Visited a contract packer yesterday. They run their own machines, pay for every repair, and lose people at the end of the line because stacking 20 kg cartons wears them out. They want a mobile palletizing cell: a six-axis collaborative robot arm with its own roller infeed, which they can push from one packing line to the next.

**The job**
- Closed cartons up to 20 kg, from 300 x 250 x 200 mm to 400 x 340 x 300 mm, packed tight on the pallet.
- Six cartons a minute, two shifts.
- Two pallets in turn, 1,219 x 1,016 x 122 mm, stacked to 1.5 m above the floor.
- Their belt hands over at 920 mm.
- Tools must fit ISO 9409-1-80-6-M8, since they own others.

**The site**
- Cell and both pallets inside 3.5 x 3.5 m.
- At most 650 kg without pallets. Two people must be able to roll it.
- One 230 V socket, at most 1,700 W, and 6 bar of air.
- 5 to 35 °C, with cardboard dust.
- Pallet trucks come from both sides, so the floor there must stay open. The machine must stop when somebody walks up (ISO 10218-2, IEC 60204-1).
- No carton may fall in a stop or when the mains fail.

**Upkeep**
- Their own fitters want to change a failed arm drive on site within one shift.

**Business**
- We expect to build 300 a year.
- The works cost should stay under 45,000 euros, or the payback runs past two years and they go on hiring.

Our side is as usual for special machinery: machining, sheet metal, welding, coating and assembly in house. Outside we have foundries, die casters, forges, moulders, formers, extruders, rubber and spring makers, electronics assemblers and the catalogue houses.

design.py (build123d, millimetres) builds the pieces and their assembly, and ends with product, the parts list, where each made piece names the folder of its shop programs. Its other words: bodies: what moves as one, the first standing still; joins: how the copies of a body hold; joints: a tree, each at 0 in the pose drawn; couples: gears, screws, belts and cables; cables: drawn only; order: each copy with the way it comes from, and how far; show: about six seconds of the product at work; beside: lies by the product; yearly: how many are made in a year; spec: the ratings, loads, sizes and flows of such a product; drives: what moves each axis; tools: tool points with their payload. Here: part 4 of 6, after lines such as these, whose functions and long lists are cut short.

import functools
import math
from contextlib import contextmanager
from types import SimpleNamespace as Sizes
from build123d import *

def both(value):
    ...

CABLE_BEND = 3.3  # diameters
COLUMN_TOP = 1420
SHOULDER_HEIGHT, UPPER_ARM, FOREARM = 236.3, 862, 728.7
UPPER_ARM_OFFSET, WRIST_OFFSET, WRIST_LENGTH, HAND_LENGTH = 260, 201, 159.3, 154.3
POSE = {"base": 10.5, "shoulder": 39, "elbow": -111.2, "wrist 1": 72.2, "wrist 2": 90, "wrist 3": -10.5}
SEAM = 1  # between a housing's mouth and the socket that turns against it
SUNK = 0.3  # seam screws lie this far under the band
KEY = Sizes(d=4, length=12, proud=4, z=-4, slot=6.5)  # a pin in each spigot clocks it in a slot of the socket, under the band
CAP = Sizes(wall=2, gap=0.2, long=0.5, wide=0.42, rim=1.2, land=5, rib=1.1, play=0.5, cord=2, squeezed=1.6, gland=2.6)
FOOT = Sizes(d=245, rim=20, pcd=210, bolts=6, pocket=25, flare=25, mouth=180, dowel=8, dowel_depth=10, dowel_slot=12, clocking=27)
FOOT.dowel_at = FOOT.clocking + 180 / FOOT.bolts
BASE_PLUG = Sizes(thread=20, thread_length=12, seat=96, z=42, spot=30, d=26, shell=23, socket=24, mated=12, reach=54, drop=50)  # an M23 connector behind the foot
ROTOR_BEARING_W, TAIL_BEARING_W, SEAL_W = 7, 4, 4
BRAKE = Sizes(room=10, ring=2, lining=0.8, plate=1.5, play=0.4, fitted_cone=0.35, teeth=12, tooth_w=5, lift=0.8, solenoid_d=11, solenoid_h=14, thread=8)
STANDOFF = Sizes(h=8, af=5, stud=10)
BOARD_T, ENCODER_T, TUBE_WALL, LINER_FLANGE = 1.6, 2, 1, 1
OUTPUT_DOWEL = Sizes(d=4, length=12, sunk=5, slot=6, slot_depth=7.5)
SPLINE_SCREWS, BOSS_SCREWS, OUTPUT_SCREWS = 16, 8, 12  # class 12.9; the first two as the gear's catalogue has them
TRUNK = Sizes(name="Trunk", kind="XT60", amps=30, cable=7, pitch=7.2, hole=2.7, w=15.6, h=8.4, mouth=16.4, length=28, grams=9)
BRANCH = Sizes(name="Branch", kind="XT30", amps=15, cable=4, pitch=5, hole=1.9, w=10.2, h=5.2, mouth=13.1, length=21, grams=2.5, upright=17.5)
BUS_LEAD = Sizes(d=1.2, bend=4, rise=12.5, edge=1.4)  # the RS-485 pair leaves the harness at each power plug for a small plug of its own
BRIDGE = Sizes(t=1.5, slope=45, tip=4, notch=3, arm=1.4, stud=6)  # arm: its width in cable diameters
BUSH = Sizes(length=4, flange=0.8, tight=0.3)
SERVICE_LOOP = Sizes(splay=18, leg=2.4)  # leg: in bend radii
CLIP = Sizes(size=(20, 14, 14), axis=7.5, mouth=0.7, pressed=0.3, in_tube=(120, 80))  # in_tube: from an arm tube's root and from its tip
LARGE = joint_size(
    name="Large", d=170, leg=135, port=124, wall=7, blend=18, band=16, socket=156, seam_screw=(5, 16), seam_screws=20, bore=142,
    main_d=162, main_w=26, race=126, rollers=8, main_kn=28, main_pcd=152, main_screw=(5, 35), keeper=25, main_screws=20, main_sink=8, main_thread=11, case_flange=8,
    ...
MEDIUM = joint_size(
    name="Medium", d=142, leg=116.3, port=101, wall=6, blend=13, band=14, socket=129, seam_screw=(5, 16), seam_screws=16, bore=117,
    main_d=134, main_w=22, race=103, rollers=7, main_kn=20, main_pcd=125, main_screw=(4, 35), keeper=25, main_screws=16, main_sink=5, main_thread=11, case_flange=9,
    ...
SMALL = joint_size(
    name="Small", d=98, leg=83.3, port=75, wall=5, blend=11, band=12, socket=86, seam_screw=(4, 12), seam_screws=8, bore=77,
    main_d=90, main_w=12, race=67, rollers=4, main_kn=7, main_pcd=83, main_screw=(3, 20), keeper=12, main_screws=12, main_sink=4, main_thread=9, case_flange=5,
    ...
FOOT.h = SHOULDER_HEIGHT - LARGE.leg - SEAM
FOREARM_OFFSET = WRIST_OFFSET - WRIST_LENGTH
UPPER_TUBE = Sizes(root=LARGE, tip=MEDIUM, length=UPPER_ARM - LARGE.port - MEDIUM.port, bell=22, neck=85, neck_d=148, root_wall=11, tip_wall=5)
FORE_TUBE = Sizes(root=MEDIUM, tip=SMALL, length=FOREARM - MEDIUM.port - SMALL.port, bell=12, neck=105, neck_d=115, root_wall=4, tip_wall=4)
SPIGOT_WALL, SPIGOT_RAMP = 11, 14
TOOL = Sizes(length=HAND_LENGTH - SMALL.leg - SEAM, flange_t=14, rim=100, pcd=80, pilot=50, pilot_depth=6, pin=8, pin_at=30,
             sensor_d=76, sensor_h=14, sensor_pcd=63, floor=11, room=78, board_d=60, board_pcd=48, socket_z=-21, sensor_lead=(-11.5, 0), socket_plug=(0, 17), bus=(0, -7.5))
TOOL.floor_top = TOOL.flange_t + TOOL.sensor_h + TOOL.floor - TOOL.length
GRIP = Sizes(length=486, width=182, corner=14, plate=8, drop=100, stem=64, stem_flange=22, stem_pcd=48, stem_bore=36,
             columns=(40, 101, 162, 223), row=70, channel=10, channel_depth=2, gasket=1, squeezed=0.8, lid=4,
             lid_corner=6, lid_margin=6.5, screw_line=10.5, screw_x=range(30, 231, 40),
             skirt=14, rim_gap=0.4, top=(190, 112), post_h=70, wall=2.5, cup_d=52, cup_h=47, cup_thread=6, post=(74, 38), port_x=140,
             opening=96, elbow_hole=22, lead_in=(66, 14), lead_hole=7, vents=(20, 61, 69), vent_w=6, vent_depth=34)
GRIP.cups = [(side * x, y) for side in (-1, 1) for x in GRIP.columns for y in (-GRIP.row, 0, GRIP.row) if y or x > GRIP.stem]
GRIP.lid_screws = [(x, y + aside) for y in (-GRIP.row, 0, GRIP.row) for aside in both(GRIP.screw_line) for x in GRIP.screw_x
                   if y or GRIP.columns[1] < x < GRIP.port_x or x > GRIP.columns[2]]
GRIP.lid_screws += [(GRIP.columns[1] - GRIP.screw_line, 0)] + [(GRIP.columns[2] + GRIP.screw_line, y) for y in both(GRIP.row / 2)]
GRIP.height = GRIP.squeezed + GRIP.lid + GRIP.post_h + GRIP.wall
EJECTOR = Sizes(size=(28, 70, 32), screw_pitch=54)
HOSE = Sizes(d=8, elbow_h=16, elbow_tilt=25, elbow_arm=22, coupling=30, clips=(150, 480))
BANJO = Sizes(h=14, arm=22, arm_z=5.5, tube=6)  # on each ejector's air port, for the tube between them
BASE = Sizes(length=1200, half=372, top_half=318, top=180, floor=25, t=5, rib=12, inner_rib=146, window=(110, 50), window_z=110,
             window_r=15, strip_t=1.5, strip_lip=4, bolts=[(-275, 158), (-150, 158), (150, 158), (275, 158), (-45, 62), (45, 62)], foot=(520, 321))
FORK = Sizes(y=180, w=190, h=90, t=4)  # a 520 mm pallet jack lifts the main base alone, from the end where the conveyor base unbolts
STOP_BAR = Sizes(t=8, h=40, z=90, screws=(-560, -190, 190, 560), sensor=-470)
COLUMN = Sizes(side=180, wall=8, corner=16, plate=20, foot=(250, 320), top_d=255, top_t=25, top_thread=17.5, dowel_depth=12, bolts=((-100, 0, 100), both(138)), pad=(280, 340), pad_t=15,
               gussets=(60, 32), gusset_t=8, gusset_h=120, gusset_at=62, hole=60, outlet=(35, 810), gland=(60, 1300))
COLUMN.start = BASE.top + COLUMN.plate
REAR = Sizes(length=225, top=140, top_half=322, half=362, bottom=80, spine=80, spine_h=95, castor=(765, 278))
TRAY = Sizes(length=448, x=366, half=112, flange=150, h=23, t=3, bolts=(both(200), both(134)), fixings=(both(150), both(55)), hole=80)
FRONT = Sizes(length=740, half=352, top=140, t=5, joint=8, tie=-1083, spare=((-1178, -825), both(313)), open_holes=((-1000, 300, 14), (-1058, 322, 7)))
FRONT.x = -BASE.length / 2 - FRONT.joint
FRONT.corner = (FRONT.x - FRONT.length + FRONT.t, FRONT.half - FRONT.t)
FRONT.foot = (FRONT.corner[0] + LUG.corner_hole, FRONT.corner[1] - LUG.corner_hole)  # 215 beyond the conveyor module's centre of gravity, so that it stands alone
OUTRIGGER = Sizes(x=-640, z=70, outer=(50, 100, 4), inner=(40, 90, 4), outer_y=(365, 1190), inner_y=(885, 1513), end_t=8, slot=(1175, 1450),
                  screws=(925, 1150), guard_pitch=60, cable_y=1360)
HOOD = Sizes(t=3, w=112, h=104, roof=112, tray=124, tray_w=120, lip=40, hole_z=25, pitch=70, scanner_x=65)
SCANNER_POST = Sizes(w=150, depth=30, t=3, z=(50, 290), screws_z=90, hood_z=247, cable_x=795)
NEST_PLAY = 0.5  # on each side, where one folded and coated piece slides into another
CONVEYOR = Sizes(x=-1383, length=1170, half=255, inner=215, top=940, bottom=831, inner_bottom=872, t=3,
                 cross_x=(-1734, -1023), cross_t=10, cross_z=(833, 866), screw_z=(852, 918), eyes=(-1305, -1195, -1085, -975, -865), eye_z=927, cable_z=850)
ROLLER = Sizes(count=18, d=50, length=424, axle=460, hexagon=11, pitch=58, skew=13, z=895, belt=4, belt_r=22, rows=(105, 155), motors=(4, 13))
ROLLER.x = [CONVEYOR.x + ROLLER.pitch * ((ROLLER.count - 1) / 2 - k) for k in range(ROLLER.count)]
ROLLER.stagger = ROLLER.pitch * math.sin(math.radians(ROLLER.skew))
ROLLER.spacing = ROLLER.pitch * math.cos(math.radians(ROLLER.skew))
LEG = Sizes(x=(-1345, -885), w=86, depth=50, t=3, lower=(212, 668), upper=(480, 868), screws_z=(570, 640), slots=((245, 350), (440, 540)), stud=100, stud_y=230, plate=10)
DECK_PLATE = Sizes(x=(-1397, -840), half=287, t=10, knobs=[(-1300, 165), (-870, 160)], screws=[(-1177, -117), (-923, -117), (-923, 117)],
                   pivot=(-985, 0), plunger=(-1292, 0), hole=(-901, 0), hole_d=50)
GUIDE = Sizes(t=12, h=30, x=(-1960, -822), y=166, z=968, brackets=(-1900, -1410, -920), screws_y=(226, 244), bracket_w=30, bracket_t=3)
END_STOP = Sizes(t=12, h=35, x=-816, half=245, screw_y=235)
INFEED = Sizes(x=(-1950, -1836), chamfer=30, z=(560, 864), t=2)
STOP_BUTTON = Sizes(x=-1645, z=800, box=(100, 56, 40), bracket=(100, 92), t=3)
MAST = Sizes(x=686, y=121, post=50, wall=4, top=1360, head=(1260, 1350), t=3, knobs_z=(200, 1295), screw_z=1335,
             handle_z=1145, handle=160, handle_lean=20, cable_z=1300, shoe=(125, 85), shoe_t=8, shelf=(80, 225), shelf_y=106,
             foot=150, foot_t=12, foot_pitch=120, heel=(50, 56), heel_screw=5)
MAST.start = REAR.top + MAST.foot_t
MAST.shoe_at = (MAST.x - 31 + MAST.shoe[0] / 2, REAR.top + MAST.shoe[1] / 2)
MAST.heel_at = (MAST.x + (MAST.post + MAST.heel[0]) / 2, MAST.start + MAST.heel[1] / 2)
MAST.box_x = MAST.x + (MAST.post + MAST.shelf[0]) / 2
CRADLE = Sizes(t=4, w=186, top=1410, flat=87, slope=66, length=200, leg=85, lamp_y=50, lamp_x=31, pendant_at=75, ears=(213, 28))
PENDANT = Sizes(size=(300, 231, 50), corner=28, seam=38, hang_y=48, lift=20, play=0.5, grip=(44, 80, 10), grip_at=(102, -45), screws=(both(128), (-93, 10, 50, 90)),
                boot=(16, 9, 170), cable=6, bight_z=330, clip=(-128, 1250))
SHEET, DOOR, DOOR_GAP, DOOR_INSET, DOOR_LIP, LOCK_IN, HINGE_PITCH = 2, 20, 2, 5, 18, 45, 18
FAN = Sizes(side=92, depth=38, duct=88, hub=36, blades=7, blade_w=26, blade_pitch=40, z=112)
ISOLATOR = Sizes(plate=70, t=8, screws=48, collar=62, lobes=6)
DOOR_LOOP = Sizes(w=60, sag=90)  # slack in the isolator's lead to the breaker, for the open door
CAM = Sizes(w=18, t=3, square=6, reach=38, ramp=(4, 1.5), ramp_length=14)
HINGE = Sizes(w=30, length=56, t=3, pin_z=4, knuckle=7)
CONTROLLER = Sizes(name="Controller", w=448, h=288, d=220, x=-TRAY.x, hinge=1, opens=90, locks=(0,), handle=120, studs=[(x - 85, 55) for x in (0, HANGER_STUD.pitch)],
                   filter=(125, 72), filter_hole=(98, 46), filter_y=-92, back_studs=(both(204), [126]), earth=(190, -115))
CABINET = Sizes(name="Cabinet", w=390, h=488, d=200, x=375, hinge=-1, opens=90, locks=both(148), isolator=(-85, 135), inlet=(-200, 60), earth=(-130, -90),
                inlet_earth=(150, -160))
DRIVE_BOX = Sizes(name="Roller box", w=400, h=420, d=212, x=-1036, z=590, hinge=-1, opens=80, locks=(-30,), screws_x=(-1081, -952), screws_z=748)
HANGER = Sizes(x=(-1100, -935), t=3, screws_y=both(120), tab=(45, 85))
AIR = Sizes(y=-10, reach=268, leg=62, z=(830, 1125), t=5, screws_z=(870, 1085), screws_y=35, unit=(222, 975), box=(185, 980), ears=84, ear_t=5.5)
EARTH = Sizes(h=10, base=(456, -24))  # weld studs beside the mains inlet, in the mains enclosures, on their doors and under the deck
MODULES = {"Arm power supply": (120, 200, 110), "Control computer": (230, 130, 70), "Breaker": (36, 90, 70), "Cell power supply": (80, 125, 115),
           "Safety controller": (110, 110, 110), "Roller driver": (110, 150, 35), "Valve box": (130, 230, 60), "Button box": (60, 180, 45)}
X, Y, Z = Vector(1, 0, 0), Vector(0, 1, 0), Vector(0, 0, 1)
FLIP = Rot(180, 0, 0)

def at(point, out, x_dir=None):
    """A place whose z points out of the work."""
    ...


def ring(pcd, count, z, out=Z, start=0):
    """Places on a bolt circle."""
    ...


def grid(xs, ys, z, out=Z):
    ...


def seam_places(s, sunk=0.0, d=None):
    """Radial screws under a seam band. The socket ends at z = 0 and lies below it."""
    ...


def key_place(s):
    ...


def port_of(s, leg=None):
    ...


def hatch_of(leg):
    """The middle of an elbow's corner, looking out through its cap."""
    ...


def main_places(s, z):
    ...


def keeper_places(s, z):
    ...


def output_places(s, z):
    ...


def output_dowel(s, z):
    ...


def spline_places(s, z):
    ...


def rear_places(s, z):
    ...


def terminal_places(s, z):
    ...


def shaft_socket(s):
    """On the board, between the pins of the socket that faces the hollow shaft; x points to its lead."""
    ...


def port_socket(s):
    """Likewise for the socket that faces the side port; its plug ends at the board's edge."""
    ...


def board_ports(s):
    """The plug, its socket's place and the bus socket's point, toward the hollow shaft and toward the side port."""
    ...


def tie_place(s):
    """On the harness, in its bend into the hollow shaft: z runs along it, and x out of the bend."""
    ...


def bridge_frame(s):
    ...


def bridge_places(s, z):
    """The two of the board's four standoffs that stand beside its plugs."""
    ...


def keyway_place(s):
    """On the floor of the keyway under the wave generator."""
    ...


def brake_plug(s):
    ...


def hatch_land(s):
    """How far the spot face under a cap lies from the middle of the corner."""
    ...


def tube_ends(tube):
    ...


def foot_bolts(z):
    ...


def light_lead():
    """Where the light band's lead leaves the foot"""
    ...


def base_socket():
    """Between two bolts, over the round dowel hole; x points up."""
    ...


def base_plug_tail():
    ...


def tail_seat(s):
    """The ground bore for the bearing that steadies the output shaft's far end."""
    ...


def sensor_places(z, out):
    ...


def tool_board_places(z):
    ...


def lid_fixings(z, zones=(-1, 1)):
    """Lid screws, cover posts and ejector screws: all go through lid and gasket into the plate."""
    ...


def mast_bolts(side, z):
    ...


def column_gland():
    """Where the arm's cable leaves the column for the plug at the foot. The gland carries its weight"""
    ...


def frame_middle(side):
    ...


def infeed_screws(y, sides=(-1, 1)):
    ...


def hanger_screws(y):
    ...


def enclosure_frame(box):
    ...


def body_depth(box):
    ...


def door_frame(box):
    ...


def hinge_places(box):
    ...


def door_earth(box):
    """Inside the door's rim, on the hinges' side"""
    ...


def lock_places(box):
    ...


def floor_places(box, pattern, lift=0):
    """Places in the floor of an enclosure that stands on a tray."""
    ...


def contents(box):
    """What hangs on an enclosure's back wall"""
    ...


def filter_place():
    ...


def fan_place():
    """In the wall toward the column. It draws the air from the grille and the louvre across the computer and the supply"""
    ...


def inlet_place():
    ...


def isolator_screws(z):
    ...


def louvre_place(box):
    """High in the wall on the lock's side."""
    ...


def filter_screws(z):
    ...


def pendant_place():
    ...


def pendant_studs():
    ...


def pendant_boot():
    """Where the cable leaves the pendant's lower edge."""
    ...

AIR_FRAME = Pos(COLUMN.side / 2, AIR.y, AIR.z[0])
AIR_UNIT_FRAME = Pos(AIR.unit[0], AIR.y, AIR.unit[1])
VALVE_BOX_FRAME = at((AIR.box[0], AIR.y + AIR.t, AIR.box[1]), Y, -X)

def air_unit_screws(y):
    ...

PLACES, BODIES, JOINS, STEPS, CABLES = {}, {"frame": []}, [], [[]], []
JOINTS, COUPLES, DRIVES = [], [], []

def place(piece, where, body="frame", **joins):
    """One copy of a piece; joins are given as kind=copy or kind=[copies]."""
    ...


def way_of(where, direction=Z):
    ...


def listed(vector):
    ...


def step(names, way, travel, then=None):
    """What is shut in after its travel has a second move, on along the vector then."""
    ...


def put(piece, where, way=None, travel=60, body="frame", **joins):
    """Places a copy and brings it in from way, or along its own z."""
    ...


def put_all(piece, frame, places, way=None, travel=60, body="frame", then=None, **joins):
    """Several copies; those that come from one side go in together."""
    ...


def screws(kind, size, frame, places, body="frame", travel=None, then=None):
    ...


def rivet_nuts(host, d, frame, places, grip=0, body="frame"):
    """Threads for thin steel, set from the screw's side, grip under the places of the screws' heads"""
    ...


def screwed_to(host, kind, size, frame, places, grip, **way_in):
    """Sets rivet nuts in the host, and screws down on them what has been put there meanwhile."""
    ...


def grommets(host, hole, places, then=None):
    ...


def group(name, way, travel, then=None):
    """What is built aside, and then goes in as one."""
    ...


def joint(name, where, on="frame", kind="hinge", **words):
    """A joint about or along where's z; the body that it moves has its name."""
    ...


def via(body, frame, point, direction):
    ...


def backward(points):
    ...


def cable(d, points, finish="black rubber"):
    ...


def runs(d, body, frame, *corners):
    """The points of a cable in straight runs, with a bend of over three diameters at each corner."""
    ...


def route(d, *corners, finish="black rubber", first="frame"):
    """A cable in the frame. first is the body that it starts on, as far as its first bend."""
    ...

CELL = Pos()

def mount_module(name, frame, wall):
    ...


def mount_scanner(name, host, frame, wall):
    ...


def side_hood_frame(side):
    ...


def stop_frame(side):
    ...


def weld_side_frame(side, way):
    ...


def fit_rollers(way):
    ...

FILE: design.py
def build_conveyor():
    c, toward_near = CONVEYOR, (-Y).rotate(Axis.Z, ROLLER.skew)
    with group("conveyor", Z, 80):
        weld_side_frame(1, Y)
        put_all("Photo eye", CELL, grid(c.eyes, [c.inner], c.eye_z, -Y))
        fit_rollers(toward_near)
        weld_side_frame(-1, toward_near)
        put_all("Cross member", CELL, [at((x, 0, c.cross_z[0]), X, Y) for x in c.cross_x], -Z, 500)
        screws("Button screw", (6, 12), CELL, [at((x, side * c.half, z), side * Y) for side in (-1, 1) for x in c.cross_x for z in c.screw_z])
        for end in (-1, 1):
            plate = at((c.x + end * (c.length / 2 + c.t), 0, c.bottom), -end * X, -end * Y)
            put("End plate", plate, end * X, 140)
            screws("Button screw", (6, 12), plate, grid(both(frame_middle(1)), [z - c.bottom for z in c.screw_z], 0, -Z))
        with group("infeed guard", -Z, 60):
            rivet_nuts(put("Infeed guard", Pos(INFEED.x[0], 0, INFEED.z[0])), 4, CELL, infeed_screws(c.half), c.t)
        screws("Button screw", (4, 12), CELL, infeed_screws(c.half))
        with screwed_to("Far frame-1", "Button screw", (4, 12), CELL, grid(GUIDE.brackets, GUIDE.screws_y, c.top + GUIDE.bracket_t), GUIDE.bracket_t):
            put_all("Guide bracket", CELL, [Pos(x, GUIDE.y + GUIDE.t, c.top) for x in GUIDE.brackets])
        put("Side guide", Pos(sum(GUIDE.x) / 2, GUIDE.y + GUIDE.t / 2, GUIDE.z))
        screws("Button screw", (6, 12), CELL, grid(GUIDE.brackets, [GUIDE.y + GUIDE.t + GUIDE.bracket_t], GUIDE.z, Y))
        for frame, y in zip(("Near frame-1", "Far frame-1"), both(END_STOP.screw_y)):
            rivet_nuts(frame, 5, CELL, [Pos(END_STOP.x, y, c.top)])
        put("End stop", Pos(END_STOP.x, 0, c.top + END_STOP.h / 2))
        screws("Button screw", (5, 45), CELL, grid([END_STOP.x], both(END_STOP.screw_y), c.top + END_STOP.h))
        put("Box hanger", Pos(HANGER.x[0], 0, c.cross_z[0]), -Z, 400)
        screws("Button screw", (6, 12), CELL, grid([c.cross_x[1]], HANGER.screws_y, c.cross_z[0] - HANGER.t, -Z))
        with group("roller box", -Z, 400):
            fill_enclosure(DRIVE_BOX)
        screws("Button screw", (6, 16), CELL, hanger_screws(DRIVE_BOX.w / 2 + NEST_PLAY + HANGER.t))
        put_all("Lock nut M6", CELL, [p * FLIP for p in hanger_screws(DRIVE_BOX.w / 2 - SHEET)], travel=30, then=-X * DRIVE_BOX.d)
        hang_door(DRIVE_BOX)
        for side, name in ((-1, "near stop button"), (1, "far stop button")):
            button = stop_frame(side) * Pos(0, 0, STOP_BUTTON.box[2])
            step([place("Stop box", stop_frame(side)), place("Stop button", button, name)], side * Y, 40)
            joint(name, button, kind="slide", range=[-4, 0])
            screws("Button screw", (4, 8), stop_frame(side), grid(both(35), [0], -STOP_BUTTON.t, -Z))
            for x in LEG.x:
                with group(f"lower leg {x}, {side}", -Z, 300):
                    leg = put("Lower leg", Pos(x, side * c.half, LEG.lower[0]) * Rot(0, 0, 90 + 90 * side))
                    put("Leg plate", Pos(x, side * LEG.stud_y, LEG.lower[0]), -Z, weld=leg)
        put("Leg brace", at((LEG.x[1] + LEG.w / 2, 0, sum(LEG.screws_z) / 2), X, Y))
        for z in LEG.screws_z:
            faces = [(LEG.x[0] - LEG.w / 2, -X), (LEG.x[0] + LEG.w / 2, X), (LEG.x[1] - LEG.w / 2, -X), (LEG.x[1] + LEG.w / 2 + LEG.t, X)]
            screws("Button screw", (8, 20), CELL, [at((x, y, z), out) for x, out in faces for y in both(LEG.stud_y)])
        for side in (-1, 1):
            nuts = [at((x + way * (LEG.w / 2 - 2 * LEG.t - NEST_PLAY), side * LEG.stud_y, z), -way * X) for x in LEG.x for way in (-1, 1) for z in LEG.screws_z]
            put_all("Lock nut M8", CELL, nuts, travel=20, then=-side * 80 * Y)
    for side in (-1, 1):
        put_all("Nut M16", CELL, grid(LEG.x, [side * LEG.stud_y], LEG.lower[0] + LEG.plate), travel=30, then=-side * 80 * Y)


def fill_enclosure(box):
    frame = enclosure_frame(box)
    case = put(f"{box.name} body", frame)
    lip = put(f"{box.name} lip", frame * Pos(0, 0, body_depth(box) - SHEET), weld=case)
    if box is DRIVE_BOX:
        grommets(case, 40, [frame * p for p in grid([0], both(box.h / 2 - 45), 0, -Z)])
    else:
        put_all("Earth stud", frame, [Pos(*p, SHEET) for p in [box.earth] + [CABINET.inlet_earth] * (box is CABINET)], travel=box.d, weld=case)
        put(f"{box.name} louvre", frame * louvre_place(box), press=case)
    put(f"{box.name} gasket", frame * Pos(0, 0, body_depth(box)), glue=lip)
    if box is CABINET:
        put("Mains inlet", frame * inlet_place())
        put("Panel nut", frame * inlet_place() * Pos(0, 0, -SHEET) * FLIP)
    if box is CONTROLLER:
        put("Filter fan", frame * fan_place(), press=case)
        rivet_nuts(case, 4, frame, grid(*box.back_studs, 0, -Z))
        put_all("Hanger stud", frame, grid(*box.back_studs, 0, -Z))
        grip = frame * at((0, box.h / 2, box.d / 2 - 15), Y, X)
        put("Controller handle", grip)
        screws("Button screw", (6, 12), grip, grid(both(box.handle / 2), [0], -SHEET, -Z), travel=2 * DOOR_LIP, then=-Y * box.d)
        with screwed_to(case, "Button screw", (4, 12), frame * filter_place(), filter_screws(4), 4):
            put("Filter grille", frame * filter_place())
    for name, x, y in contents(box):
        mount_module(name, frame * Pos(x, y, SHEET), SHEET)


def hang_door(box):
    frame, behind, door = enclosure_frame(box), Pos(0, 0, -SHEET) * FLIP, f"{box.name.lower()} door"
    locks = {f"{box.name.lower()} lock {k}": frame * p for k, p in enumerate(lock_places(box), 1)}
    joint(door, frame * hinge_places(box)[0] * at((0, 0, HINGE.pin_z), -Y), range=[0, box.opens], after=dict.fromkeys(locks, 90), holds_by="hand")
    with group(door, way_of(frame, X) * box.hinge, 15, way_of(frame) * 80):  # the cams pass the lip
        panel = put(f"{box.name} door", frame * door_frame(box), body=door)
        if box is not DRIVE_BOX:
            put_all("Earth stud", frame, [door_earth(box)], travel=15, body=door, then=-way_of(frame) * 80, weld=panel)
        for name, lock in locks.items():
            step([place("Round door lock" if box is CONTROLLER else "Door lock", lock, door), place("Lock spindle", lock, name)], way_of(frame), 60)
            put("Panel nut", lock * behind, body=door)
            cam = lock * Pos(0, 0, -DOOR - DOOR_GAP) * behind
            put("Lock cam", cam, body=name)
            screws("Button screw", (4, 8), cam, [Pos(0, 0, CAM.t)], name)
            joint(name, lock, door, range=[0, 90])
        if box is CONTROLLER:
            rivet_nuts(panel, 4, frame, [Pos(*p, box.d) for p in box.studs], body=door)
            put_all("Hanger stud", frame, [Pos(*p, box.d) for p in box.studs], body=door)
        if box is CABINET:
            switch = frame * Pos(*box.isolator, box.d)
            step([place("Isolator", switch, door), place("Isolator knob", switch * Pos(0, 0, ISOLATOR.t), "isolator")], way_of(frame), 60)
            screws("Button screw", (4, 8), switch, isolator_screws(-SHEET), door)
            joint("isolator", switch, door, range=[0, 90])
    for hinge in [frame * p for p in hinge_places(box)]:
        leaves = list(zip(both(HINGE_PITCH / 2), (0, DOOR_INSET), (f"{box.name} body-1", panel), ("frame", door)))
        for x, inset, host, body in leaves:
            rivet_nuts(host, 4, hinge, [Pos(x, 0)], inset, body)
        step([place("Hinge body leaf", hinge), place("Hinge door leaf", hinge, door)], way_of(frame), 80)
        for x, inset, _, body in leaves:
            screws("Button screw", (4, 16 if inset else 12), hinge, [Pos(x, 0, HINGE.t)], body)


def build_enclosures():
    for box in (CONTROLLER, CABINET):
        tray = Pos(math.copysign(TRAY.x, box.x), 0, BASE.top)
        with screwed_to("Base deck-1", "Button screw", (8, 20), tray, grid(*TRAY.bolts, TRAY.t), TRAY.t):
            stand = put("Tray", tray)
        with screwed_to(stand, "Button screw", (6, 16), enclosure_frame(box), floor_places(box, TRAY.fixings), SHEET, travel=2 * DOOR_LIP, then=-Y * box.d), group(box.name, Z, 60):
            fill_enclosure(box)
        grommets(f"{box.name} body-1", TRAY.hole, [tray * Pos(0, 0, TRAY.h + SHEET)], -Y * box.d)
        hang_door(box)


CRADLE_FRAME = Pos(MAST.x - MAST.post / 2, 0, CRADLE.top)
PENDANT_FRAME = CRADLE_FRAME * pendant_place()
PENDANT_CLIP = at((MAST.x + MAST.post / 2, *PENDANT.clip), X, Z)
REAR_HOOD_FRAME = Pos(BASE.length / 2 + REAR.length + SCANNER_POST.t, 0, SCANNER_POST.hood_z)


def build_mast():
    cheek, inner, (heel_x, heel_z) = MAST.y + MAST.post / 2, MAST.y - MAST.post / 2, MAST.heel_at
    for side in (-1, 1):
        with group(f"mast post {side}", Z, 120):
            foot = put("Mast foot", Pos(MAST.x, side * MAST.y, REAR.top))
            post = put("Mast post", Pos(MAST.x, side * MAST.y, MAST.start) * Rot(0, 0, 90 + 90 * side), weld=foot)
            put("Mast heel", at((heel_x, side * (cheek - MAST.shoe_t / 2) + MAST.shoe_t / 2, heel_z), -Y, X), X, weld=[foot, post])
            if side > 0:
                shelf = at((MAST.box_x, MAST.shelf_y, MAST.handle_z), -Y, X)
                put("Button shelf", shelf * Pos(0, 0, -MAST.t), X, weld=post)
                mount_module("Button box", shelf, MAST.t)
            for d, heights in ((10, MAST.knobs_z), (8, [MAST.screw_z])):
                rivet_nuts(post, d, CELL, [at((MAST.x, side * cheek, z), side * Y) for z in heights])
            put("Post plug", Pos(MAST.x, side * MAST.y, MAST.top), press=post)
            grommets(post, 30, [at((MAST.x, side * inner, MAST.cable_z), -side * Y)])
            handle = at((MAST.x, side * cheek, MAST.handle_z), side * Y, side * Z)
            put("Mast handle", handle)
            screws("Cap screw", (6, 16), handle, grid(both(MAST.handle / 2), [0], -MAST.wall, -Z), travel=80)
        screws("Cap screw", (10, 35), CELL, mast_bolts(side, MAST.start))
        put_all("Lock nut M10", CELL, [p * FLIP for p in mast_bolts(side, REAR.top - BASE.t)], travel=40, then=X * 250)
        screws("Button screw", (8, 20), CELL, [at((heel_x + MAST.heel_screw, side * (cheek + MAST.shoe_t), heel_z), side * Y)])
    with group("mast head", Z, 150):
        head = put("Mast head", Pos(MAST.x - MAST.post / 2 - MAST.t, 0, MAST.head[0]) * Rot(0, 0, -90))
        put("Pendant cradle", CRADLE_FRAME, travel=150, weld=head)
    for side in (-1, 1):
        screws("Button screw", (8, 25), CELL, [at((MAST.x, side * (cheek + MAST.t), MAST.screw_z), side * Y)])
        for knob_z, t in zip(MAST.knobs_z, (MAST.shoe_t, MAST.t)):
            put("Long star knob", at((MAST.x, side * (cheek + t), knob_z), side * Y))
        lamp = CRADLE_FRAME * Pos(CRADLE.lamp_x, side * CRADLE.lamp_y)
        step([place("Lamp base", lamp), place("Lamp lens", lamp * Pos(0, 0, 50))], Z, 60)
        put_all("Panel nut", lamp, [Pos(0, 0, -CRADLE.t) * FLIP], travel=20, then=side * 200 * Y)
    put_all("Hanger stud", PENDANT_FRAME, pendant_studs())
    step([place("Pendant", PENDANT_FRAME, "pendant")], way_of(PENDANT_FRAME, Y), PENDANT.lift, way_of(PENDANT_FRAME) * 60)
    joint("pendant", PENDANT_FRAME * at((0, PENDANT.hang_y, 0), Y), kind="slide", range=[0, PENDANT.lift + PENDANT.play], lifts_off=True, comes_out=True)
    put(f"Cable clip {PENDANT.cable}", PENDANT_CLIP, glue="Mast post-1")
    end = BASE.length / 2 + REAR.length
    with screwed_to("Rear spine-1", "Button screw", (8, 20), CELL, grid([end + SCANNER_POST.t], both(HOOD.pitch / 2), SCANNER_POST.screws_z, X), SCANNER_POST.t):
        upright = put("Scanner post", Pos(end, 0, SCANNER_POST.z[0]) * Rot(0, 0, -90), X)
    mount_scanner("rear scanner", upright, REAR_HOOD_FRAME, SCANNER_POST.t)


def build_air_unit():
    put("Air bracket", AIR_FRAME, X)
    screws("Button screw", (6, 12), CELL, [at((COLUMN.side / 2 + AIR.t, AIR.screws_y, z), X) for z in AIR.screws_z])
    mount_module("Valve box", VALVE_BOX_FRAME, AIR.t)
    knob = AIR_UNIT_FRAME * Pos(-36, -38, 24)
    step([place("Air unit", AIR_UNIT_FRAME), place("Air shut off knob", knob, "air shut off")], -Y, 100)
    joint("air shut off", knob, range=[0, 90])
    screws("Button screw", (4, 10), AIR_UNIT_FRAME, air_unit_screws(-AIR.ear_t))


def terminal(box, module, across, face=-1, out=30):
    """A point on the lower or upper face of one of an enclosure's modules."""
    name, x, y = contents(box)[module]
    return (enclosure_frame(box) * Pos(x + across, y + face * MODULES[name][1] / 2, SHEET + out)).position


def drop(box, module, across, y, z):
    """From a terminal through the enclosure's floor to its lane (y, z) in the tunnel under the deck."""
    start, x = terminal(box, module, across), math.copysign(TRAY.x, box.x) + z - BASE.window_z
    return [start, start - Z * 25, (x, y, BASE.top + TRAY.h + 25), (x, y, z)]


def wire_mains():
    frame, door, switch = enclosure_frame(CABINET), "cabinet door", (enclosure_frame(CABINET) * Pos(*CABINET.isolator, CABINET.d - 45)).position
    inlet, feed = (frame * inlet_place() * Pos(0, 0, -14)).position, terminal(CABINET, 0, 0, 1)
    route(7, switch + X * 4, switch + Vector(4, 30, 0), (switch.X + 4, switch.Y + 30, inlet.Z), inlet - X * 60, inlet, first=door)
    loop = [switch + Vector(-4 - x, 30, -z) for x, z in ((0, 0), (0, DOOR_LOOP.sag), (DOOR_LOOP.w, DOOR_LOOP.sag), (DOOR_LOOP.w, 0))]
    route(7, switch - X * 4, *loop, feed + Z * 70, feed, first=door)
    for box, d, start, end in ((CABINET, 6, (0, 10), (1, -20)), (CABINET, 5, (1, 20), (2, -50)), (CONTROLLER, 7, (0, -25), (1, 105))):
        a, b = terminal(box, *start), terminal(box, *end)
        route(d, a, (a.X, a.Y, min(a.Z, b.Z) - 35), (b.X, b.Y, min(a.Z, b.Z) - 35), b)
    route(7, *drop(CABINET, 0, 0, 28, 104), *drop(CONTROLLER, 0, 0, 28, 104)[::-1])
    route(6, *drop(CABINET, 2, 50, -8, 92), *drop(CONTROLLER, 1, 40, -8, 92)[::-1])  # stop circuit and bus
    lead, fan = terminal(CONTROLLER, 1, 100, 1), (enclosure_frame(CONTROLLER) * fan_place() * Pos(FAN.duct / 2 - 8, FAN.side / 2, -FAN.depth / 2)).position
    route(3, lead, lead + Z * 12, (fan.X, fan.Y, lead.Z + 12), fan)
    earth = functools.partial(route, 3, finish="green rubber")
    first_stud, rail = (frame * Pos(*CABINET.inlet_earth, SHEET + EARTH.h)).position, terminal(CABINET, 0, -6)
    earth(inlet + Z * 5.5, (first_stud.X, inlet.Y, inlet.Z + 5.5), (first_stud.X, inlet.Y, first_stud.Z), first_stud)
    earth(first_stud, (first_stud.X, rail.Y, first_stud.Z), rail + Vector(40, 0, -35), rail - Z * 25, rail)
    for box, across in ((CABINET, -10), (CONTROLLER, 45)):
        start, frame = terminal(box, 0, across), enclosure_frame(box)
        stud, strap = [(frame * p * Pos(0, 0, EARTH.h)).position for p in (Pos(*box.earth, SHEET), door_earth(box))]
        earth(start, start - Z * 15, stud - Y * 20, stud)
        inward = strap - X * box.hinge * 45
        earth(strap, inward, inward + Vector(0, box.d / 3, 25), stud - Y * 45, stud, first=f"{box.name.lower()} door")
    earth(*drop(CABINET, 0, -14, EARTH.base[1], 128), (*EARTH.base, 128), (*EARTH.base, BASE.top - BASE.t - EARTH.h))


def wire_mast_and_scanners():
    safety, rise = functools.partial(drop, CABINET, 2), BASE.window_z - 10
    up_post = lambda side, x, y: [(MAST.x + x, y, rise), (MAST.x + x, side * MAST.y, rise), (MAST.x + x, side * MAST.y, MAST.cable_z)]
    lamps = [(CRADLE_FRAME * Pos(CRADLE.lamp_x, y, -14)).position for y in both(CRADLE.lamp_y)]
    route(4, *safety(-40, 10, rise), *up_post(1, 10, 10), (lamps[1].X, lamps[1].Y + 3, MAST.cable_z), lamps[1] + Y * 3)
    route(4, lamps[1] - Y * 3, lamps[1] - Vector(0, 3, 45), lamps[0] - Z * 45, lamps[0])
    box = Vector(MAST.box_x, MAST.shelf_y - 38, MAST.handle_z + MODULES["Button box"][1] / 2)
    route(5, *safety(-30, 18, rise), *up_post(1, -10, 18), (MAST.x - 10, box.Y, MAST.cable_z), (box.X, box.Y, MAST.cable_z), box)
    boot, sag = [(PENDANT_FRAME * pendant_boot() * Pos(0, 0, PENDANT.boot[2] + z)).position for z in (0, 245)]
    clip = (PENDANT_CLIP * Pos(0, 0, CLIP.axis)).position
    bight = [(clip.X + x, clip.Y + y, z) for x, y, z in ((36, 30, MAST.cable_z), (0, 0, MAST.cable_z), (0, 0, PENDANT.bight_z), (10, 50, PENDANT.bight_z), (10, 50, clip.Z - 20))]
    route(PENDANT.cable, boot, sag, sag + Vector(-35, -33, 13), *bight, (MAST.x + 10, -60, MAST.cable_z), *up_post(-1, 10, -28)[::-1],
          *drop(CONTROLLER, 1, 60, -28, rise)[::-1], first="pendant")  # out of its clip, it gives the pendant 3 m
    socket = lambda hood, x: (hood * Pos(x, 0, HOOD.hole_z)).position
    route(5, *safety(-20, 0, 122), (SCANNER_POST.cable_x, 0, 122), (SCANNER_POST.cable_x, 0, socket(REAR_HOOD_FRAME, 0).Z), socket(REAR_HOOD_FRAME, 14))
    for side in (-1, 1):
        o, hood, y = OUTRIGGER, side_hood_frame(side), side * 20
        past_screws = [(o.x + x, side * along, o.z) for x, along in ((0, o.inner_y[0] - 60), (6, o.inner_y[0]), (6, o.outer_y[1]))]
        route(5, *safety(side * 5 - 5, y, 92), (o.x, y, 92), (o.x, side * 150, o.z), *past_screws, (o.x - 1, side * o.cable_y, o.z),
              (o.x - 1, side * o.cable_y, FRONT.top), socket(hood, -30), socket(hood, 14))
        tail, over = Vector(STOP_BAR.sensor, side * (BASE.half - 30), STOP_BAR.z), BASE.floor + FORK.h + 13
        route(4, *drop(CONTROLLER, 1, side * 10 - 40, y, over), (tail.X, tail.Y - side * 35, over), tail - Y * side * 35, tail)  # pallet sensor


def wire_column():
    safety, (y, z) = functools.partial(drop, CABINET, 2), COLUMN.outlet
    socket = Vector(AIR.box[0] - 40, y, AIR.box[1] - MODULES["Valve box"][1] / 2)
    route(5, *safety(10, 14, 128), (12, 14, 128), (12, 14, z - 150), (12, y, z), (socket.X, y, z), socket)
    gland, plug = column_gland().position, (FOOT_FRAME * base_socket() * base_plug_tail()).position
    inside, outside = gland - Y * 50, gland + Y * 55
    route(TRUNK.cable, *drop(CONTROLLER, 1, 80, 0, 116), (0, 0, 116), (0, 0, gland.Z - 300), inside - Z * 100, inside, outside, outside + Z * 35, plug - Z * 20, plug)


def wire_conveyor():
    c, back, slot = CONVEYOR, DRIVE_BOX.x + DRIVE_BOX.d / 2, DRIVE_BOX.h / 2 - 45

    def into_box(y, z, driver, across, face):
        end = terminal(DRIVE_BOX, driver, across, face, 25)
        return [(end.X, y, z), (end.X, end.Y, z), end]

    low, riser = DRIVE_BOX.z - slot, DECK_PLATE.hole[0]
    route(6, *drop(CABINET, 2, 30, 0, 104), (riser, 0, 104), (riser, 0, low), *into_box(0, low, 0, 20, -1))
    a, b = terminal(DRIVE_BOX, 0, 0), terminal(DRIVE_BOX, 1, 0)
    route(6, a, a - Z * 40, b - Z * 40, b)
    ends = [(x, c.inner + 12, c.eye_z) for x in c.eyes] + [tuple(Vector(ROLLER.x[k], 0, ROLLER.z) + Y.rotate(Axis.Z, ROLLER.skew) * ROLLER.axle / 2) for k in ROLLER.motors]
    for k, (x, y, z) in enumerate(ends):
        lane, high, wall, motor = 4 * k - 12, DRIVE_BOX.z + slot + 8 * (k % 2), c.half - 12, k >= len(c.eyes)
        run = [(x - 15, wall, c.cable_z), (x - 15, lane, c.cable_z), (back + 25, lane, c.cable_z), (back + 25, lane, high)]
        route(4 if motor else 3, (x, y, z), (x, wall, z), *run, *into_box(lane, high, int(k == len(ends) - 1), 10 * k - 30, 1))
    near, far = [stop_frame(side).position for side in (-1, 1)]
    route(4, near + X * 2, far + X * 2)  # the stop buttons lie in series
    route(4, *drop(CABINET, 2, 40, -14, 116), (riser + 14, -14, 116), (riser + 14, -14, DRIVE_BOX.z), (riser + 14, -30, c.cable_z), (near.X + 60, -30, c.cable_z),
          (near.X - 2, -60, near.Z), near - X * 2)


AHEAD = (-X).rotate(Axis.Z, POSE["base"])
ASIDE = Y.rotate(Axis.Z, POSE["base"])
UPPER_WAY = AHEAD.rotate(Axis((0, 0, 0), ASIDE), POSE["shoulder"])
FORE_WAY = UPPER_WAY.rotate(Axis((0, 0, 0), ASIDE), POSE["elbow"])
SHOULDER_AT = Z * (COLUMN_TOP + SHOULDER_HEIGHT)
ELBOW_AT = SHOULDER_AT + UPPER_WAY * UPPER_ARM
WRIST_AT = ELBOW_AT + FORE_WAY * FOREARM
HAND_AT = WRIST_AT + ASIDE * WRIST_OFFSET + AHEAD * WRIST_LENGTH


def housing_frame(corner, inward, port_way, leg):
    return at(corner - inward * leg, inward, port_way)


FOOT_FRAME = Pos(0, 0, COLUMN_TOP)
BASE_FRAME = housing_frame(SHOULDER_AT, Z, ASIDE, LARGE.leg)
SHOULDER_FRAME = housing_frame(SHOULDER_AT + ASIDE * UPPER_ARM_OFFSET, ASIDE, UPPER_WAY, LARGE.leg)
ELBOW_FRAME = housing_frame(ELBOW_AT + ASIDE * UPPER_ARM_OFFSET, ASIDE, -UPPER_WAY, MEDIUM.leg)
KNUCKLE_FRAME = housing_frame(ELBOW_AT + ASIDE * FOREARM_OFFSET, -ASIDE, FORE_WAY, MEDIUM.port)
WRIST_FRAMES = [housing_frame(WRIST_AT + ASIDE * FOREARM_OFFSET, -ASIDE, -FORE_WAY, SMALL.leg),
                housing_frame(WRIST_AT + ASIDE * WRIST_OFFSET, -AHEAD, -ASIDE, SMALL.leg),
                housing_frame(HAND_AT, Z, -AHEAD, SMALL.leg)]
TOOL_FRAME = Pos(HAND_AT - Z * (SMALL.leg + SEAM))
FACE_FRAME = Pos(HAND_AT - Z * HAND_LENGTH)
PLATE_FRAME = FACE_FRAME * Pos(0, 0, -GRIP.drop)
AIR_PORTS = [PLATE_FRAME * at((side * GRIP.port_x, 0, GRIP.squeezed + GRIP.lid + EJECTOR.size[2]), Z, -side * X) for side in (-1, 1)]
ELBOW_FITTING = AIR_PORTS[0] * Pos(0, 0, BANJO.h)
COUPLING_FRAME = PLATE_FRAME * at((-HOSE.coupling / 2, -SMALL.d / 2 - 11, GRIP.height + 12), X)


def fit_key(s, socket, spigot, body):
    put(f"Dowel {KEY.d}x{KEY.length}", socket * key_place(s) * Pos(0, 0, KEY.proud - KEY.length), travel=30, body=body, press=spigot)


def harness_clips(tube):
    """Places on the inside of an arm tube, near each end"""
    root, tip = tube.neck_d / 2 - tube.root_wall, tube.tip.d / 2 - tube.tip_wall
    wall = lambda z: root + (tip - root) * (z - tube.neck) / (tube.length - SPIGOT_RAMP - tube.neck)
    return [at((-wall(z), 0, z), X, Z) for z in (CLIP.in_tube[0], tube.length - CLIP.in_tube[1])]


def fit_tube(name, tube, socket, body):
    with group(name, way_of(socket), 60):
        link = put(name, socket, body=body)
        for (s, end), clip in zip(tube_ends(tube), harness_clips(tube)):
            fit_key(s, socket * end, link, body)
            put_all(f"Cable clip {tube.tip.port_plug.cable}", socket, [clip], travel=30, body=body, then=way_of(socket * end) * -200, glue=link)
    close_seam(tube.root, socket, body)

def build_joint(axis, s, housing, frame, socket, case, output, moves):
    """Builds a drive, slides it into its housing and adds the output flange. case and output are the bodies on its two sides."""
    rotor, slip, out, inward, deep = f"{axis} rotor", f"{axis} brake slip", socket * Pos(0, 0, SEAM), way_of(frame), s.bridge + 15
    up, part = lambda z: frame * Pos(0, 0, z), lambda name: f"{s.name} {name}"

    def bearing(kind, z, way, outer, inner):
        rings = place(part(f"{kind} outer ring"), up(z), outer), place(part(f"{kind} inner ring"), up(z), inner)
        step(rings, way, deep)
        return rings

    shell = put(housing, frame, body=case)
    with group(f"{axis} drive", -inward, deep):
        drive_case = put(part("drive case"), frame, body=case)
        put(part("shaft seal"), up(s.gear_end + 1.5), -inward, deep, case, press=drive_case)
        stator = put(part("stator"), up(s.stack_start), inward, deep, case, glue=drive_case)
        with group(rotor, inward, deep):  # both bearings are pressed on by their inner rings, and slide into their bores
            shaft = put(part("rotor shaft"), frame, body=rotor)
            put(part("inner seal"), up(s.shaft_start + 0.3), -inward, body=rotor, press=shaft)
            front = bearing("bearing", s.bulkhead_end - ROTOR_BEARING_W, -inward, case, rotor)
            magnets = put(part("rotor"), up(s.stack_start), inward, deep, rotor, glue=shaft)
            with group(slip, inward, 60):
                star = put(part("brake ring"), up(s.brake_ring), body=slip)
                put(part("brake lining"), up(s.brake), -inward, body=slip, glue=star)
                lining = put(part("brake lining"), up(s.brake_ring + BRAKE.ring), body=slip, glue=star)
            plate = put(part("brake plate"), up(s.brake_plate), body=rotor)
            put(part("brake spring"), up(s.brake_plate + BRAKE.plate), body=rotor)
            put(f"Circlip {s.hub}", up(s.brake_clip), body=rotor, snap=shaft)
            rear = bearing("bearing", s.shield, inward, case, rotor)
        put(part("wave washer"), up(s.shield + ROTOR_BEARING_W), body=case)
        put(part("end shield"), up(s.shield), body=case)
        put_all("Board standoff", frame, rear_places(s, s.shield_top), body=case)
        solenoid = frame * Pos(0, s.pin_r, s.shield_top)
        step([place(part("brake solenoid"), solenoid, case), place(part("brake pin"), solenoid, f"{axis} brake pin")], inward, 60)
        put_all(part("shaft key"), frame, [keyway_place(s)], travel=8, body=rotor, then=-inward * deep)
        wave = put(part("wave generator"), up(s.gear_end - s.spline_w), -inward, deep, rotor, press=shaft)
        put(f"Circlip {s.nose}", up(s.wave_clip), -inward, deep, rotor, snap=shaft)
        put(part("circular spline"), up(s.gear_end - s.spline_w), -inward, deep, case)
        screws("Cap screw", s.spline_screw, frame, spline_places(s, s.gear_end - s.spline_w), case, deep)
        with group(f"{axis} output", -inward, deep):
            rings = place(part("main outer ring"), frame, case), place(part("main inner ring"), out, output)
            step(rings, inward, deep)
            put(part("cable sleeve"), out, inward, deep, output)
            tube = put(part("output shaft"), out, inward, deep, output, press=rings[1])
            flex = put(part("flexspline"), out * Pos(0, 0, s.seat), inward, deep, output)
            screws("Cap screw", s.boss_screw, out, ring(s.boss_pcd, BOSS_SCREWS, s.seat + s.boss_t), output, deep)
        screws("Cap screw", (s.main_screw[0], s.keeper), frame, keeper_places(s, s.main_sink), case, deep)
        tail = bearing("tail", tail_seat(s)[1], inward, rotor, output)
        JOINS.extend([[front[1], shaft, "press"], [rear[1], shaft, "press"], [tail[0], shaft, "press"], [front[0], drive_case, "glue"], [tail[1], tube, "glue"]])
        put(part("motor encoder ring"), up(s.motor_ring), body=rotor, glue=shaft)
        put(part("output encoder ring"), out * Pos(0, 0, s.output_ring), body=output, glue=tube)
        with group(f"{axis} board", inward, 40):
            board = put(part("drive board"), up(s.board), body=case)
            put("Encoder head", up(s.board) * Rot(0, 0, 180) * Pos(s.shaft / 2, 0, 0), -inward, body=case, solder=board)
            put_all(f"{s.pins.name} motor contact", frame, terminal_places(s, s.board + BOARD_T), body=case, solder=board)
            for plug, where, _ in board_ports(s):
                put(f"{plug.name} connector", frame * where, body=case, solder=board)
        screws("Cap screw", (3, 6), frame, rear_places(s, s.board + BOARD_T)[1:3], case)
        put_all(f"Bridge standoff {s.bridge_h}", frame, bridge_places(s, s.board + BOARD_T), body=case)
        bridge = put(part("harness bridge"), frame * bridge_frame(s), body=case)
        screws("Button screw", (3, 5), frame, bridge_places(s, s.bridge + BRIDGE.t), case)
        STEPS[-1].append({"put": [place(f"{s.shaft_plug.name} cable tie", frame * tie_place(s), case, tie=bridge)], "in_place": "tied"})
    screws("Cap screw", s.main_screw, frame, main_places(s, s.main_sink), case, deep)
    put(f"Dowel {OUTPUT_DOWEL.d}x{OUTPUT_DOWEL.length}", out * output_dowel(s, OUTPUT_DOWEL.sunk - SEAM) * FLIP, body=output, press=rings[1])
    with group(f"{axis} flange", -inward, 60):
        fit_key(s, socket, put(part("output flange"), socket, body=output), output)
    screws("Cap screw", s.out_screw, socket, output_places(s, -s.band), output)
    put(part("harness bush"), out * Pos(0, 0, -BUSH.length), -inward, body=output, press=rings[1])

    turning = {"base": Z, "wrist 2": AHEAD, "wrist 3": Z}.get(axis, ASIDE)
    hinge = {"type": "hinge", "at": listed(frame.position), "axis": listed(turning)}
    JOINTS.append({"name": axis, "on": output if moves == case else case, "moves": moves, **hinge, "range": [-360 - POSE[axis], 360 - POSE[axis]]})
    JOINTS.append({"name": rotor, "on": case, "moves": rotor, **hinge})
    joint(slip, up(s.brake), rotor, holds_by=[plate, lining])
    joint(f"{axis} brake pin", solenoid, case, "slide", range=[-BRAKE.lift - BRAKE.ring, 0])
    COUPLES.append({"follows": rotor, "drive": axis, "ratio": s.ratio if moves == case else -s.ratio, "between": [wave, flex], "unit": True})
    DRIVES.append({"joint": axis, "by": [stator, magnets], "rated": s.rated, "peak": s.peak, "speed": s.speed, "brake": True})
    top, plug = s.shield_top + BRAKE.solenoid_h, brake_plug(s)
    for apart, colour in zip(both(1.8), ("red", "black")):  # the brake's two leads, further apart than the pins of their plug
        lead, bend = functools.partial(via, case, frame * Pos(apart, apart)), 4.2
        cable(1.2, [lead((plug.X + 2 * bend, plug.Y, top), Z), lead((plug.X + bend, plug.Y, top + bend), -X), lead((plug.X, plug.Y, top), -Z), lead(plug, -Z)], f"{colour} rubber")
    for power, where, bus in board_ports(s):
        start, end = Vector(*bus, where.position.Z), (where * Pos(power.length - 2, BUS_LEAD.edge - power.w / 2)).position
        lead, way, rise, bend = functools.partial(via, case, frame), (end - start).normalized(), Z * BUS_LEAD.rise, BUS_LEAD.bend
        cable(BUS_LEAD.d, [lead(start, Z), lead(start + rise - Z * bend, Z), lead(start + rise + way * bend, way), lead(end + rise - way * bend, way), lead(end + Z * power.h, -Z)])
    return shell


def close_seam(s, socket, body, band=None):
    screws("Sunk screw", s.seam_screw, socket, seam_places(s, SUNK), body)
    STEPS[-1].append({"put": [place(band or f"{s.name} seam band", socket * Pos(0, 0, -s.band), body)], "in_place": "opened"})


def close_hatch(s, frame, leg, housing, body):
    seal = put(f"{s.name} cap seal", frame * hatch_of(leg) * Pos(0, 0, hatch_land(s) - CAP.gland + CAP.cord / 2), body=body, press=housing)
    put(f"{s.name} cap", frame * hatch_of(leg), body=body, press=seal)


def build_tool():
    body, face = "tool", -TOOL.length
    with group("tool end", -Z, 40):
        put("Tool housing", TOOL_FRAME, body=body)
        put("Force sensor", TOOL_FRAME * Pos(0, 0, face + TOOL.flange_t), -Z, body=body)
        screws("Cap screw", (5, 20), TOOL_FRAME, sensor_places(TOOL.floor_top, Z), body, 60)
        put("Tool flange", FACE_FRAME, -Z, body=body)
        screws("Cap screw", (5, 16), FACE_FRAME, sensor_places(6, -Z), body)
        put_all("Board standoff", TOOL_FRAME, tool_board_places(TOOL.floor_top), body=body)
        with group("tool board", Z, 60):
            board = put("Tool board", TOOL_FRAME * Pos(0, 0, TOOL.floor_top + STANDOFF.h), body=body)
            put("Upright connector", TOOL_FRAME * Pos(0, 0, TOOL.floor_top + STANDOFF.h + BOARD_T), body=body, solder=board)
        screws("Cap screw", (3, 6), TOOL_FRAME, tool_board_places(TOOL.floor_top + STANDOFF.h + BOARD_T), body, 40)
        put("Tool socket", TOOL_FRAME * at((0, SMALL.d / 2, TOOL.socket_z), Y), body=body)
    close_seam(SMALL, TOOL_FRAME, body)


def build_gripper():
    body, lid_top = "tool", GRIP.squeezed + GRIP.lid
    with group("gripper stem", -Z, 30):
        stem = put("Gripper stem", FACE_FRAME, body=body)
        put("Dowel 8x20", FACE_FRAME * ring(TOOL.pcd, 1, -12, Z, TOOL.pin_at)[0], body=body, press=stem)
    screws("Cap screw", (8, 35), FACE_FRAME, ring(TOOL.pcd, 6, -GRIP.stem_flange, -Z), body, 130)
    with group("vacuum head", -Z, 120):
        put("Gripper plate", PLATE_FRAME, body=body)
        for piece, z in (("Gripper gasket", 0), ("Gripper lid", GRIP.squeezed)):
            put_all(piece, PLATE_FRAME, ring(0, 2, z), body=body)
        screws("Button screw", (4, 12), PLATE_FRAME, lid_fixings(lid_top)[0], body)
        put_all("Ejector", PLATE_FRAME, [Pos(x, 0, lid_top) for x in both(GRIP.port_x)], body=body)
        screws("Cap screw", (4, 45), PLATE_FRAME, lid_fixings(lid_top + EJECTOR.size[2])[2], body)
        put("Banjo tee", AIR_PORTS[0], body=body)
        put("Banjo elbow", AIR_PORTS[1], body=body)
        put_all("Cover post", PLATE_FRAME, lid_fixings(lid_top)[1], body=body)
        put("Gripper cover", PLATE_FRAME, travel=110, body=body)
        put("Hose elbow", ELBOW_FITTING, body=body)
        screws("Button screw", (4, 8), PLATE_FRAME, lid_fixings(GRIP.height)[1], body)
        put_all("Suction cup", PLATE_FRAME, [Pos(x, y, -GRIP.plate) for x, y in GRIP.cups], -Z, body=body)
    screws("Cap screw", (6, 20), PLATE_FRAME, ring(GRIP.stem_pcd, 4, -GRIP.plate, -Z, 45), body, 80)


def hose_clips(tube):
    """Places on the side of an arm tube; the clips' soft pads are pressed onto its curve"""
    root, way = (SHOULDER_AT + ASIDE * UPPER_ARM_OFFSET, UPPER_WAY) if tube is UPPER_TUBE else (ELBOW_AT + ASIDE * FOREARM_OFFSET, FORE_WAY)
    across = lambda z: tube.neck_d + (tube.tip.d - tube.neck_d) * (z - tube.neck) / (tube.length - tube.neck)
    return [at(root + way * (tube.root.port + z) + ASIDE * (across(z) / 2 - CLIP.pressed), ASIDE, way) for z in HOSE.clips]


def build_arm():
    socket = FOOT_FRAME * Pos(0, 0, FOOT.h)
    with group("arm base", Z, 60):
        put("Foot", FOOT_FRAME)
        put("Base socket", FOOT_FRAME * base_socket())
        put("Large seam band", socket * Pos(0, 0, -2 * LARGE.band))
        with group("base joint", Z, 60):
            build_joint("base", LARGE, "Base housing", BASE_FRAME, socket, "turret", "frame", "turret")
        close_seam(LARGE, socket, "frame", "Light band")
    for bolt in foot_bolts(FOOT.rim):  # the base is turned aside to tighten the two under its side port
        screws("Cap screw", (10, 35), FOOT_FRAME, [bolt], then=way_of(bolt, X) * 100)
    put("Base plug", FOOT_FRAME * base_socket())

    socket = BASE_FRAME * port_of(LARGE)
    with group("shoulder joint", ASIDE, 60):
        housing = build_joint("shoulder", LARGE, "Shoulder housing", SHOULDER_FRAME, socket, "upper arm", "turret", "upper arm")
    close_seam(LARGE, socket, "turret")
    fit_tube("Upper arm tube", UPPER_TUBE, SHOULDER_FRAME * port_of(LARGE), "upper arm")
    close_hatch(LARGE, SHOULDER_FRAME, LARGE.leg, housing, "upper arm")

    with group("elbow joint", UPPER_WAY, 60):
        housing = build_joint("elbow", MEDIUM, "Elbow housing", ELBOW_FRAME, KNUCKLE_FRAME * FLIP, "upper arm", "forearm", "forearm")
    close_seam(MEDIUM, ELBOW_FRAME * port_of(MEDIUM), "upper arm")
    close_hatch(MEDIUM, ELBOW_FRAME, MEDIUM.leg, housing, "upper arm")
    housing = put("Forearm elbow", KNUCKLE_FRAME, body="forearm")
    close_seam(MEDIUM, KNUCKLE_FRAME * FLIP, "forearm")
    fit_tube("Forearm tube", FORE_TUBE, KNUCKLE_FRAME * port_of(MEDIUM, MEDIUM.port), "forearm")
    close_hatch(MEDIUM, KNUCKLE_FRAME, MEDIUM.port, housing, "forearm")

    links = ["forearm", "wrist", "hand", "tool"]
    sockets = [frame * port_of(SMALL) for frame in WRIST_FRAMES] + [TOOL_FRAME]
    for k, frame in enumerate(WRIST_FRAMES):
        with group(f"wrist {k + 1} joint", -way_of(sockets[k]), 40):
            housing = build_joint(f"wrist {k + 1}", SMALL, "Wrist housing" if k < 2 else "Hand housing", frame, sockets[k + 1], links[k], links[k + 1], links[k + 1])
            if k == 2:  # the tool's lead is plugged in through the hand's side port, while that is open
                build_tool()
        close_seam(SMALL, sockets[k], links[k])
        if k < 2:
            close_hatch(SMALL, frame, SMALL.leg, housing, links[k])
    build_gripper()
    put_all("Hose clip", CELL, hose_clips(UPPER_TUBE), body="upper arm", glue="Upper arm tube-1")
    put_all("Hose clip", CELL, hose_clips(FORE_TUBE), body="forearm", glue="Forearm tube-1")
    put("Hose coupling", COUPLING_FRAME, -Y, body="tool")


def through_shaft(s, frame, case, output):
    """From the board's plug past the tie, down the hollow shaft, where it twists, and through the bush."""
    plug, socket = s.shaft_plug, frame * shaft_socket(s)
    bend = CABLE_BEND * plug.cable
    return [via(case, socket, (plug.length, 0, plug.h / 2), X), via(case, frame * tie_place(s), (0, 0, 0), Z), via(case, socket, (plug.length + bend, 0, plug.h / 2 - bend), -Z),
            *[via(output, frame, (0, 0, z), -Z) for z in (0, -BUSH.length)]]


def port_lead(s, frame, body):
    return via(body, frame * port_socket(s), (s.port_plug.length, 0, s.port_plug.h / 2), X)


def service_loop(s, frame, body):
    """From the board's plug round the side port to the next joint's bush: slack to plug in while the seam is open."""
    plug, bend = s.port_plug, CABLE_BEND * s.port_plug.cable
    tail = (port_socket(s) * Pos(plug.length, 0, plug.h / 2)).position
    start, end = tail + X * bend, Vector(tail.X + bend, 0, s.leg)
    leg = X.cross(end - start).normalized() * SERVICE_LOOP.leg * bend
    corners = start, start + leg.rotate(Axis.X, SERVICE_LOOP.splay), end + leg.rotate(Axis.X, -SERVICE_LOOP.splay), end
    return [port_lead(s, frame, body), *runs(plug.cable, body, frame, tail, *corners, (s.port, 0, s.leg))[2:-1]]


def through_clips(body, clips):
    return [via(body, clip, (x, 0, CLIP.axis), X) for clip in clips for x in both(CLIP.size[0] / 2 + 2)]


def wire_arm():
    """Each joint's lead is plugged in, tied and bushed on the bench. Its free end plugs into the neighbour's board, through a hatch or on its service loop.
    The last bush holds its plug in line for the tool board's socket."""
    w1, w2, w3 = WRIST_FRAMES
    contacts = base_socket() * Pos(0, 0, -BASE_PLUG.thread_length)
    pigtail = runs(TRUNK.cable, "frame", FOOT_FRAME, contacts.position, (0, 0, BASE_PLUG.z), (0, 0, FOOT.h - LARGE.band))
    cable(TRUNK.cable, pigtail + backward(through_shaft(LARGE, BASE_FRAME, "turret", "frame")))
    for apart, colour in zip(both(0.7), ("red", "black")):  # the light band's two leads
        corners = [contacts * Pos(6, apart, z) for z in (0, -30)] + [light_lead() * Pos(0, apart, z) for z in (-30, 0)]
        cable(1.3, runs(1.3, "frame", FOOT_FRAME, *[p.position for p in corners]), f"{colour} rubber")
    cable(TRUNK.cable, service_loop(LARGE, BASE_FRAME, "turret") + backward(through_shaft(LARGE, SHOULDER_FRAME, "upper arm", "turret")))
    along = through_clips("upper arm", [SHOULDER_FRAME * port_of(LARGE) * p for p in harness_clips(UPPER_TUBE)])
    cable(TRUNK.cable, [port_lead(LARGE, SHOULDER_FRAME, "upper arm"), *along, *backward([port_lead(MEDIUM, ELBOW_FRAME, "upper arm")])])
    corner = [via("forearm", KNUCKLE_FRAME, (0, 0, MEDIUM.port - 50), Z), via("forearm", KNUCKLE_FRAME, (50, 0, MEDIUM.port), X)]
    along = through_clips("forearm", [KNUCKLE_FRAME * port_of(MEDIUM, MEDIUM.port) * p for p in harness_clips(FORE_TUBE)])
    cable(BRANCH.cable, through_shaft(MEDIUM, ELBOW_FRAME, "upper arm", "forearm") + corner + along + backward([port_lead(SMALL, w1, "forearm")]))
    cable(BRANCH.cable, through_shaft(SMALL, w1, "forearm", "wrist") + backward(service_loop(SMALL, w2, "wrist")))
    cable(BRANCH.cable, through_shaft(SMALL, w2, "wrist", "hand") + backward(service_loop(SMALL, w3, "hand")))
    board, tool = TOOL.floor_top + STANDOFF.h, functools.partial(via, "tool", TOOL_FRAME)
    cable(BRANCH.cable, through_shaft(SMALL, w3, "hand", "tool") + [tool((0, 0, board + BOARD_T + BRANCH.upright), -Z)])
    cable(BUS_LEAD.d, [tool((*TOOL.bus, board + BOARD_T), Z), tool((*TOOL.bus, board + BUS_LEAD.rise), Z), tool((0, -BRANCH.h / 2, board + BRANCH.upright), Y)])
    cable(2, [tool((*TOOL.sensor_lead, TOOL.floor_top - TOOL.floor), Z), tool((*TOOL.sensor_lead, board), Z)])  # force sensor
    cable(1.5, [tool((*TOOL.socket_plug, board + BOARD_T + 1), Y), tool((0, TOOL.room / 2, TOOL.socket_z + 0.6), Y)])  # tool socket
    head, valve = functools.partial(via, "tool", PLATE_FRAME), GRIP.port_x - EJECTOR.size[0] / 2
    cable(4, [tool((0, SMALL.d / 2 + 6, TOOL.socket_z), Y), tool((14, 70, TOOL.socket_z - 4), X), tool((56, 42, -48), (1, -2, -2)),
              head((*GRIP.lead_in, GRIP.height + 4), -Z), head((*GRIP.lead_in, GRIP.height - 20), -Z), head((valve, GRIP.lead_in[1], 25), X)])
    cable(3, [head((valve, 24, 18), -X), head((GRIP.post[0], 24, 18), -X), head((0, 48, 18), -X), head((-GRIP.post[0], 24, 18), -X), head((-valve, 24, 18), -X)])
    first, second = [[via("tool", port, (x, 0, BANJO.arm_z), X) for x in (BANJO.arm - 12, BANJO.arm + 10)] for port in AIR_PORTS]
    cable(BANJO.tube, first + [via("tool", AIR_PORTS[0], (GRIP.port_x, -44, BANJO.arm_z), X)] + backward(second), "blue plastic")  # air to the second ejector
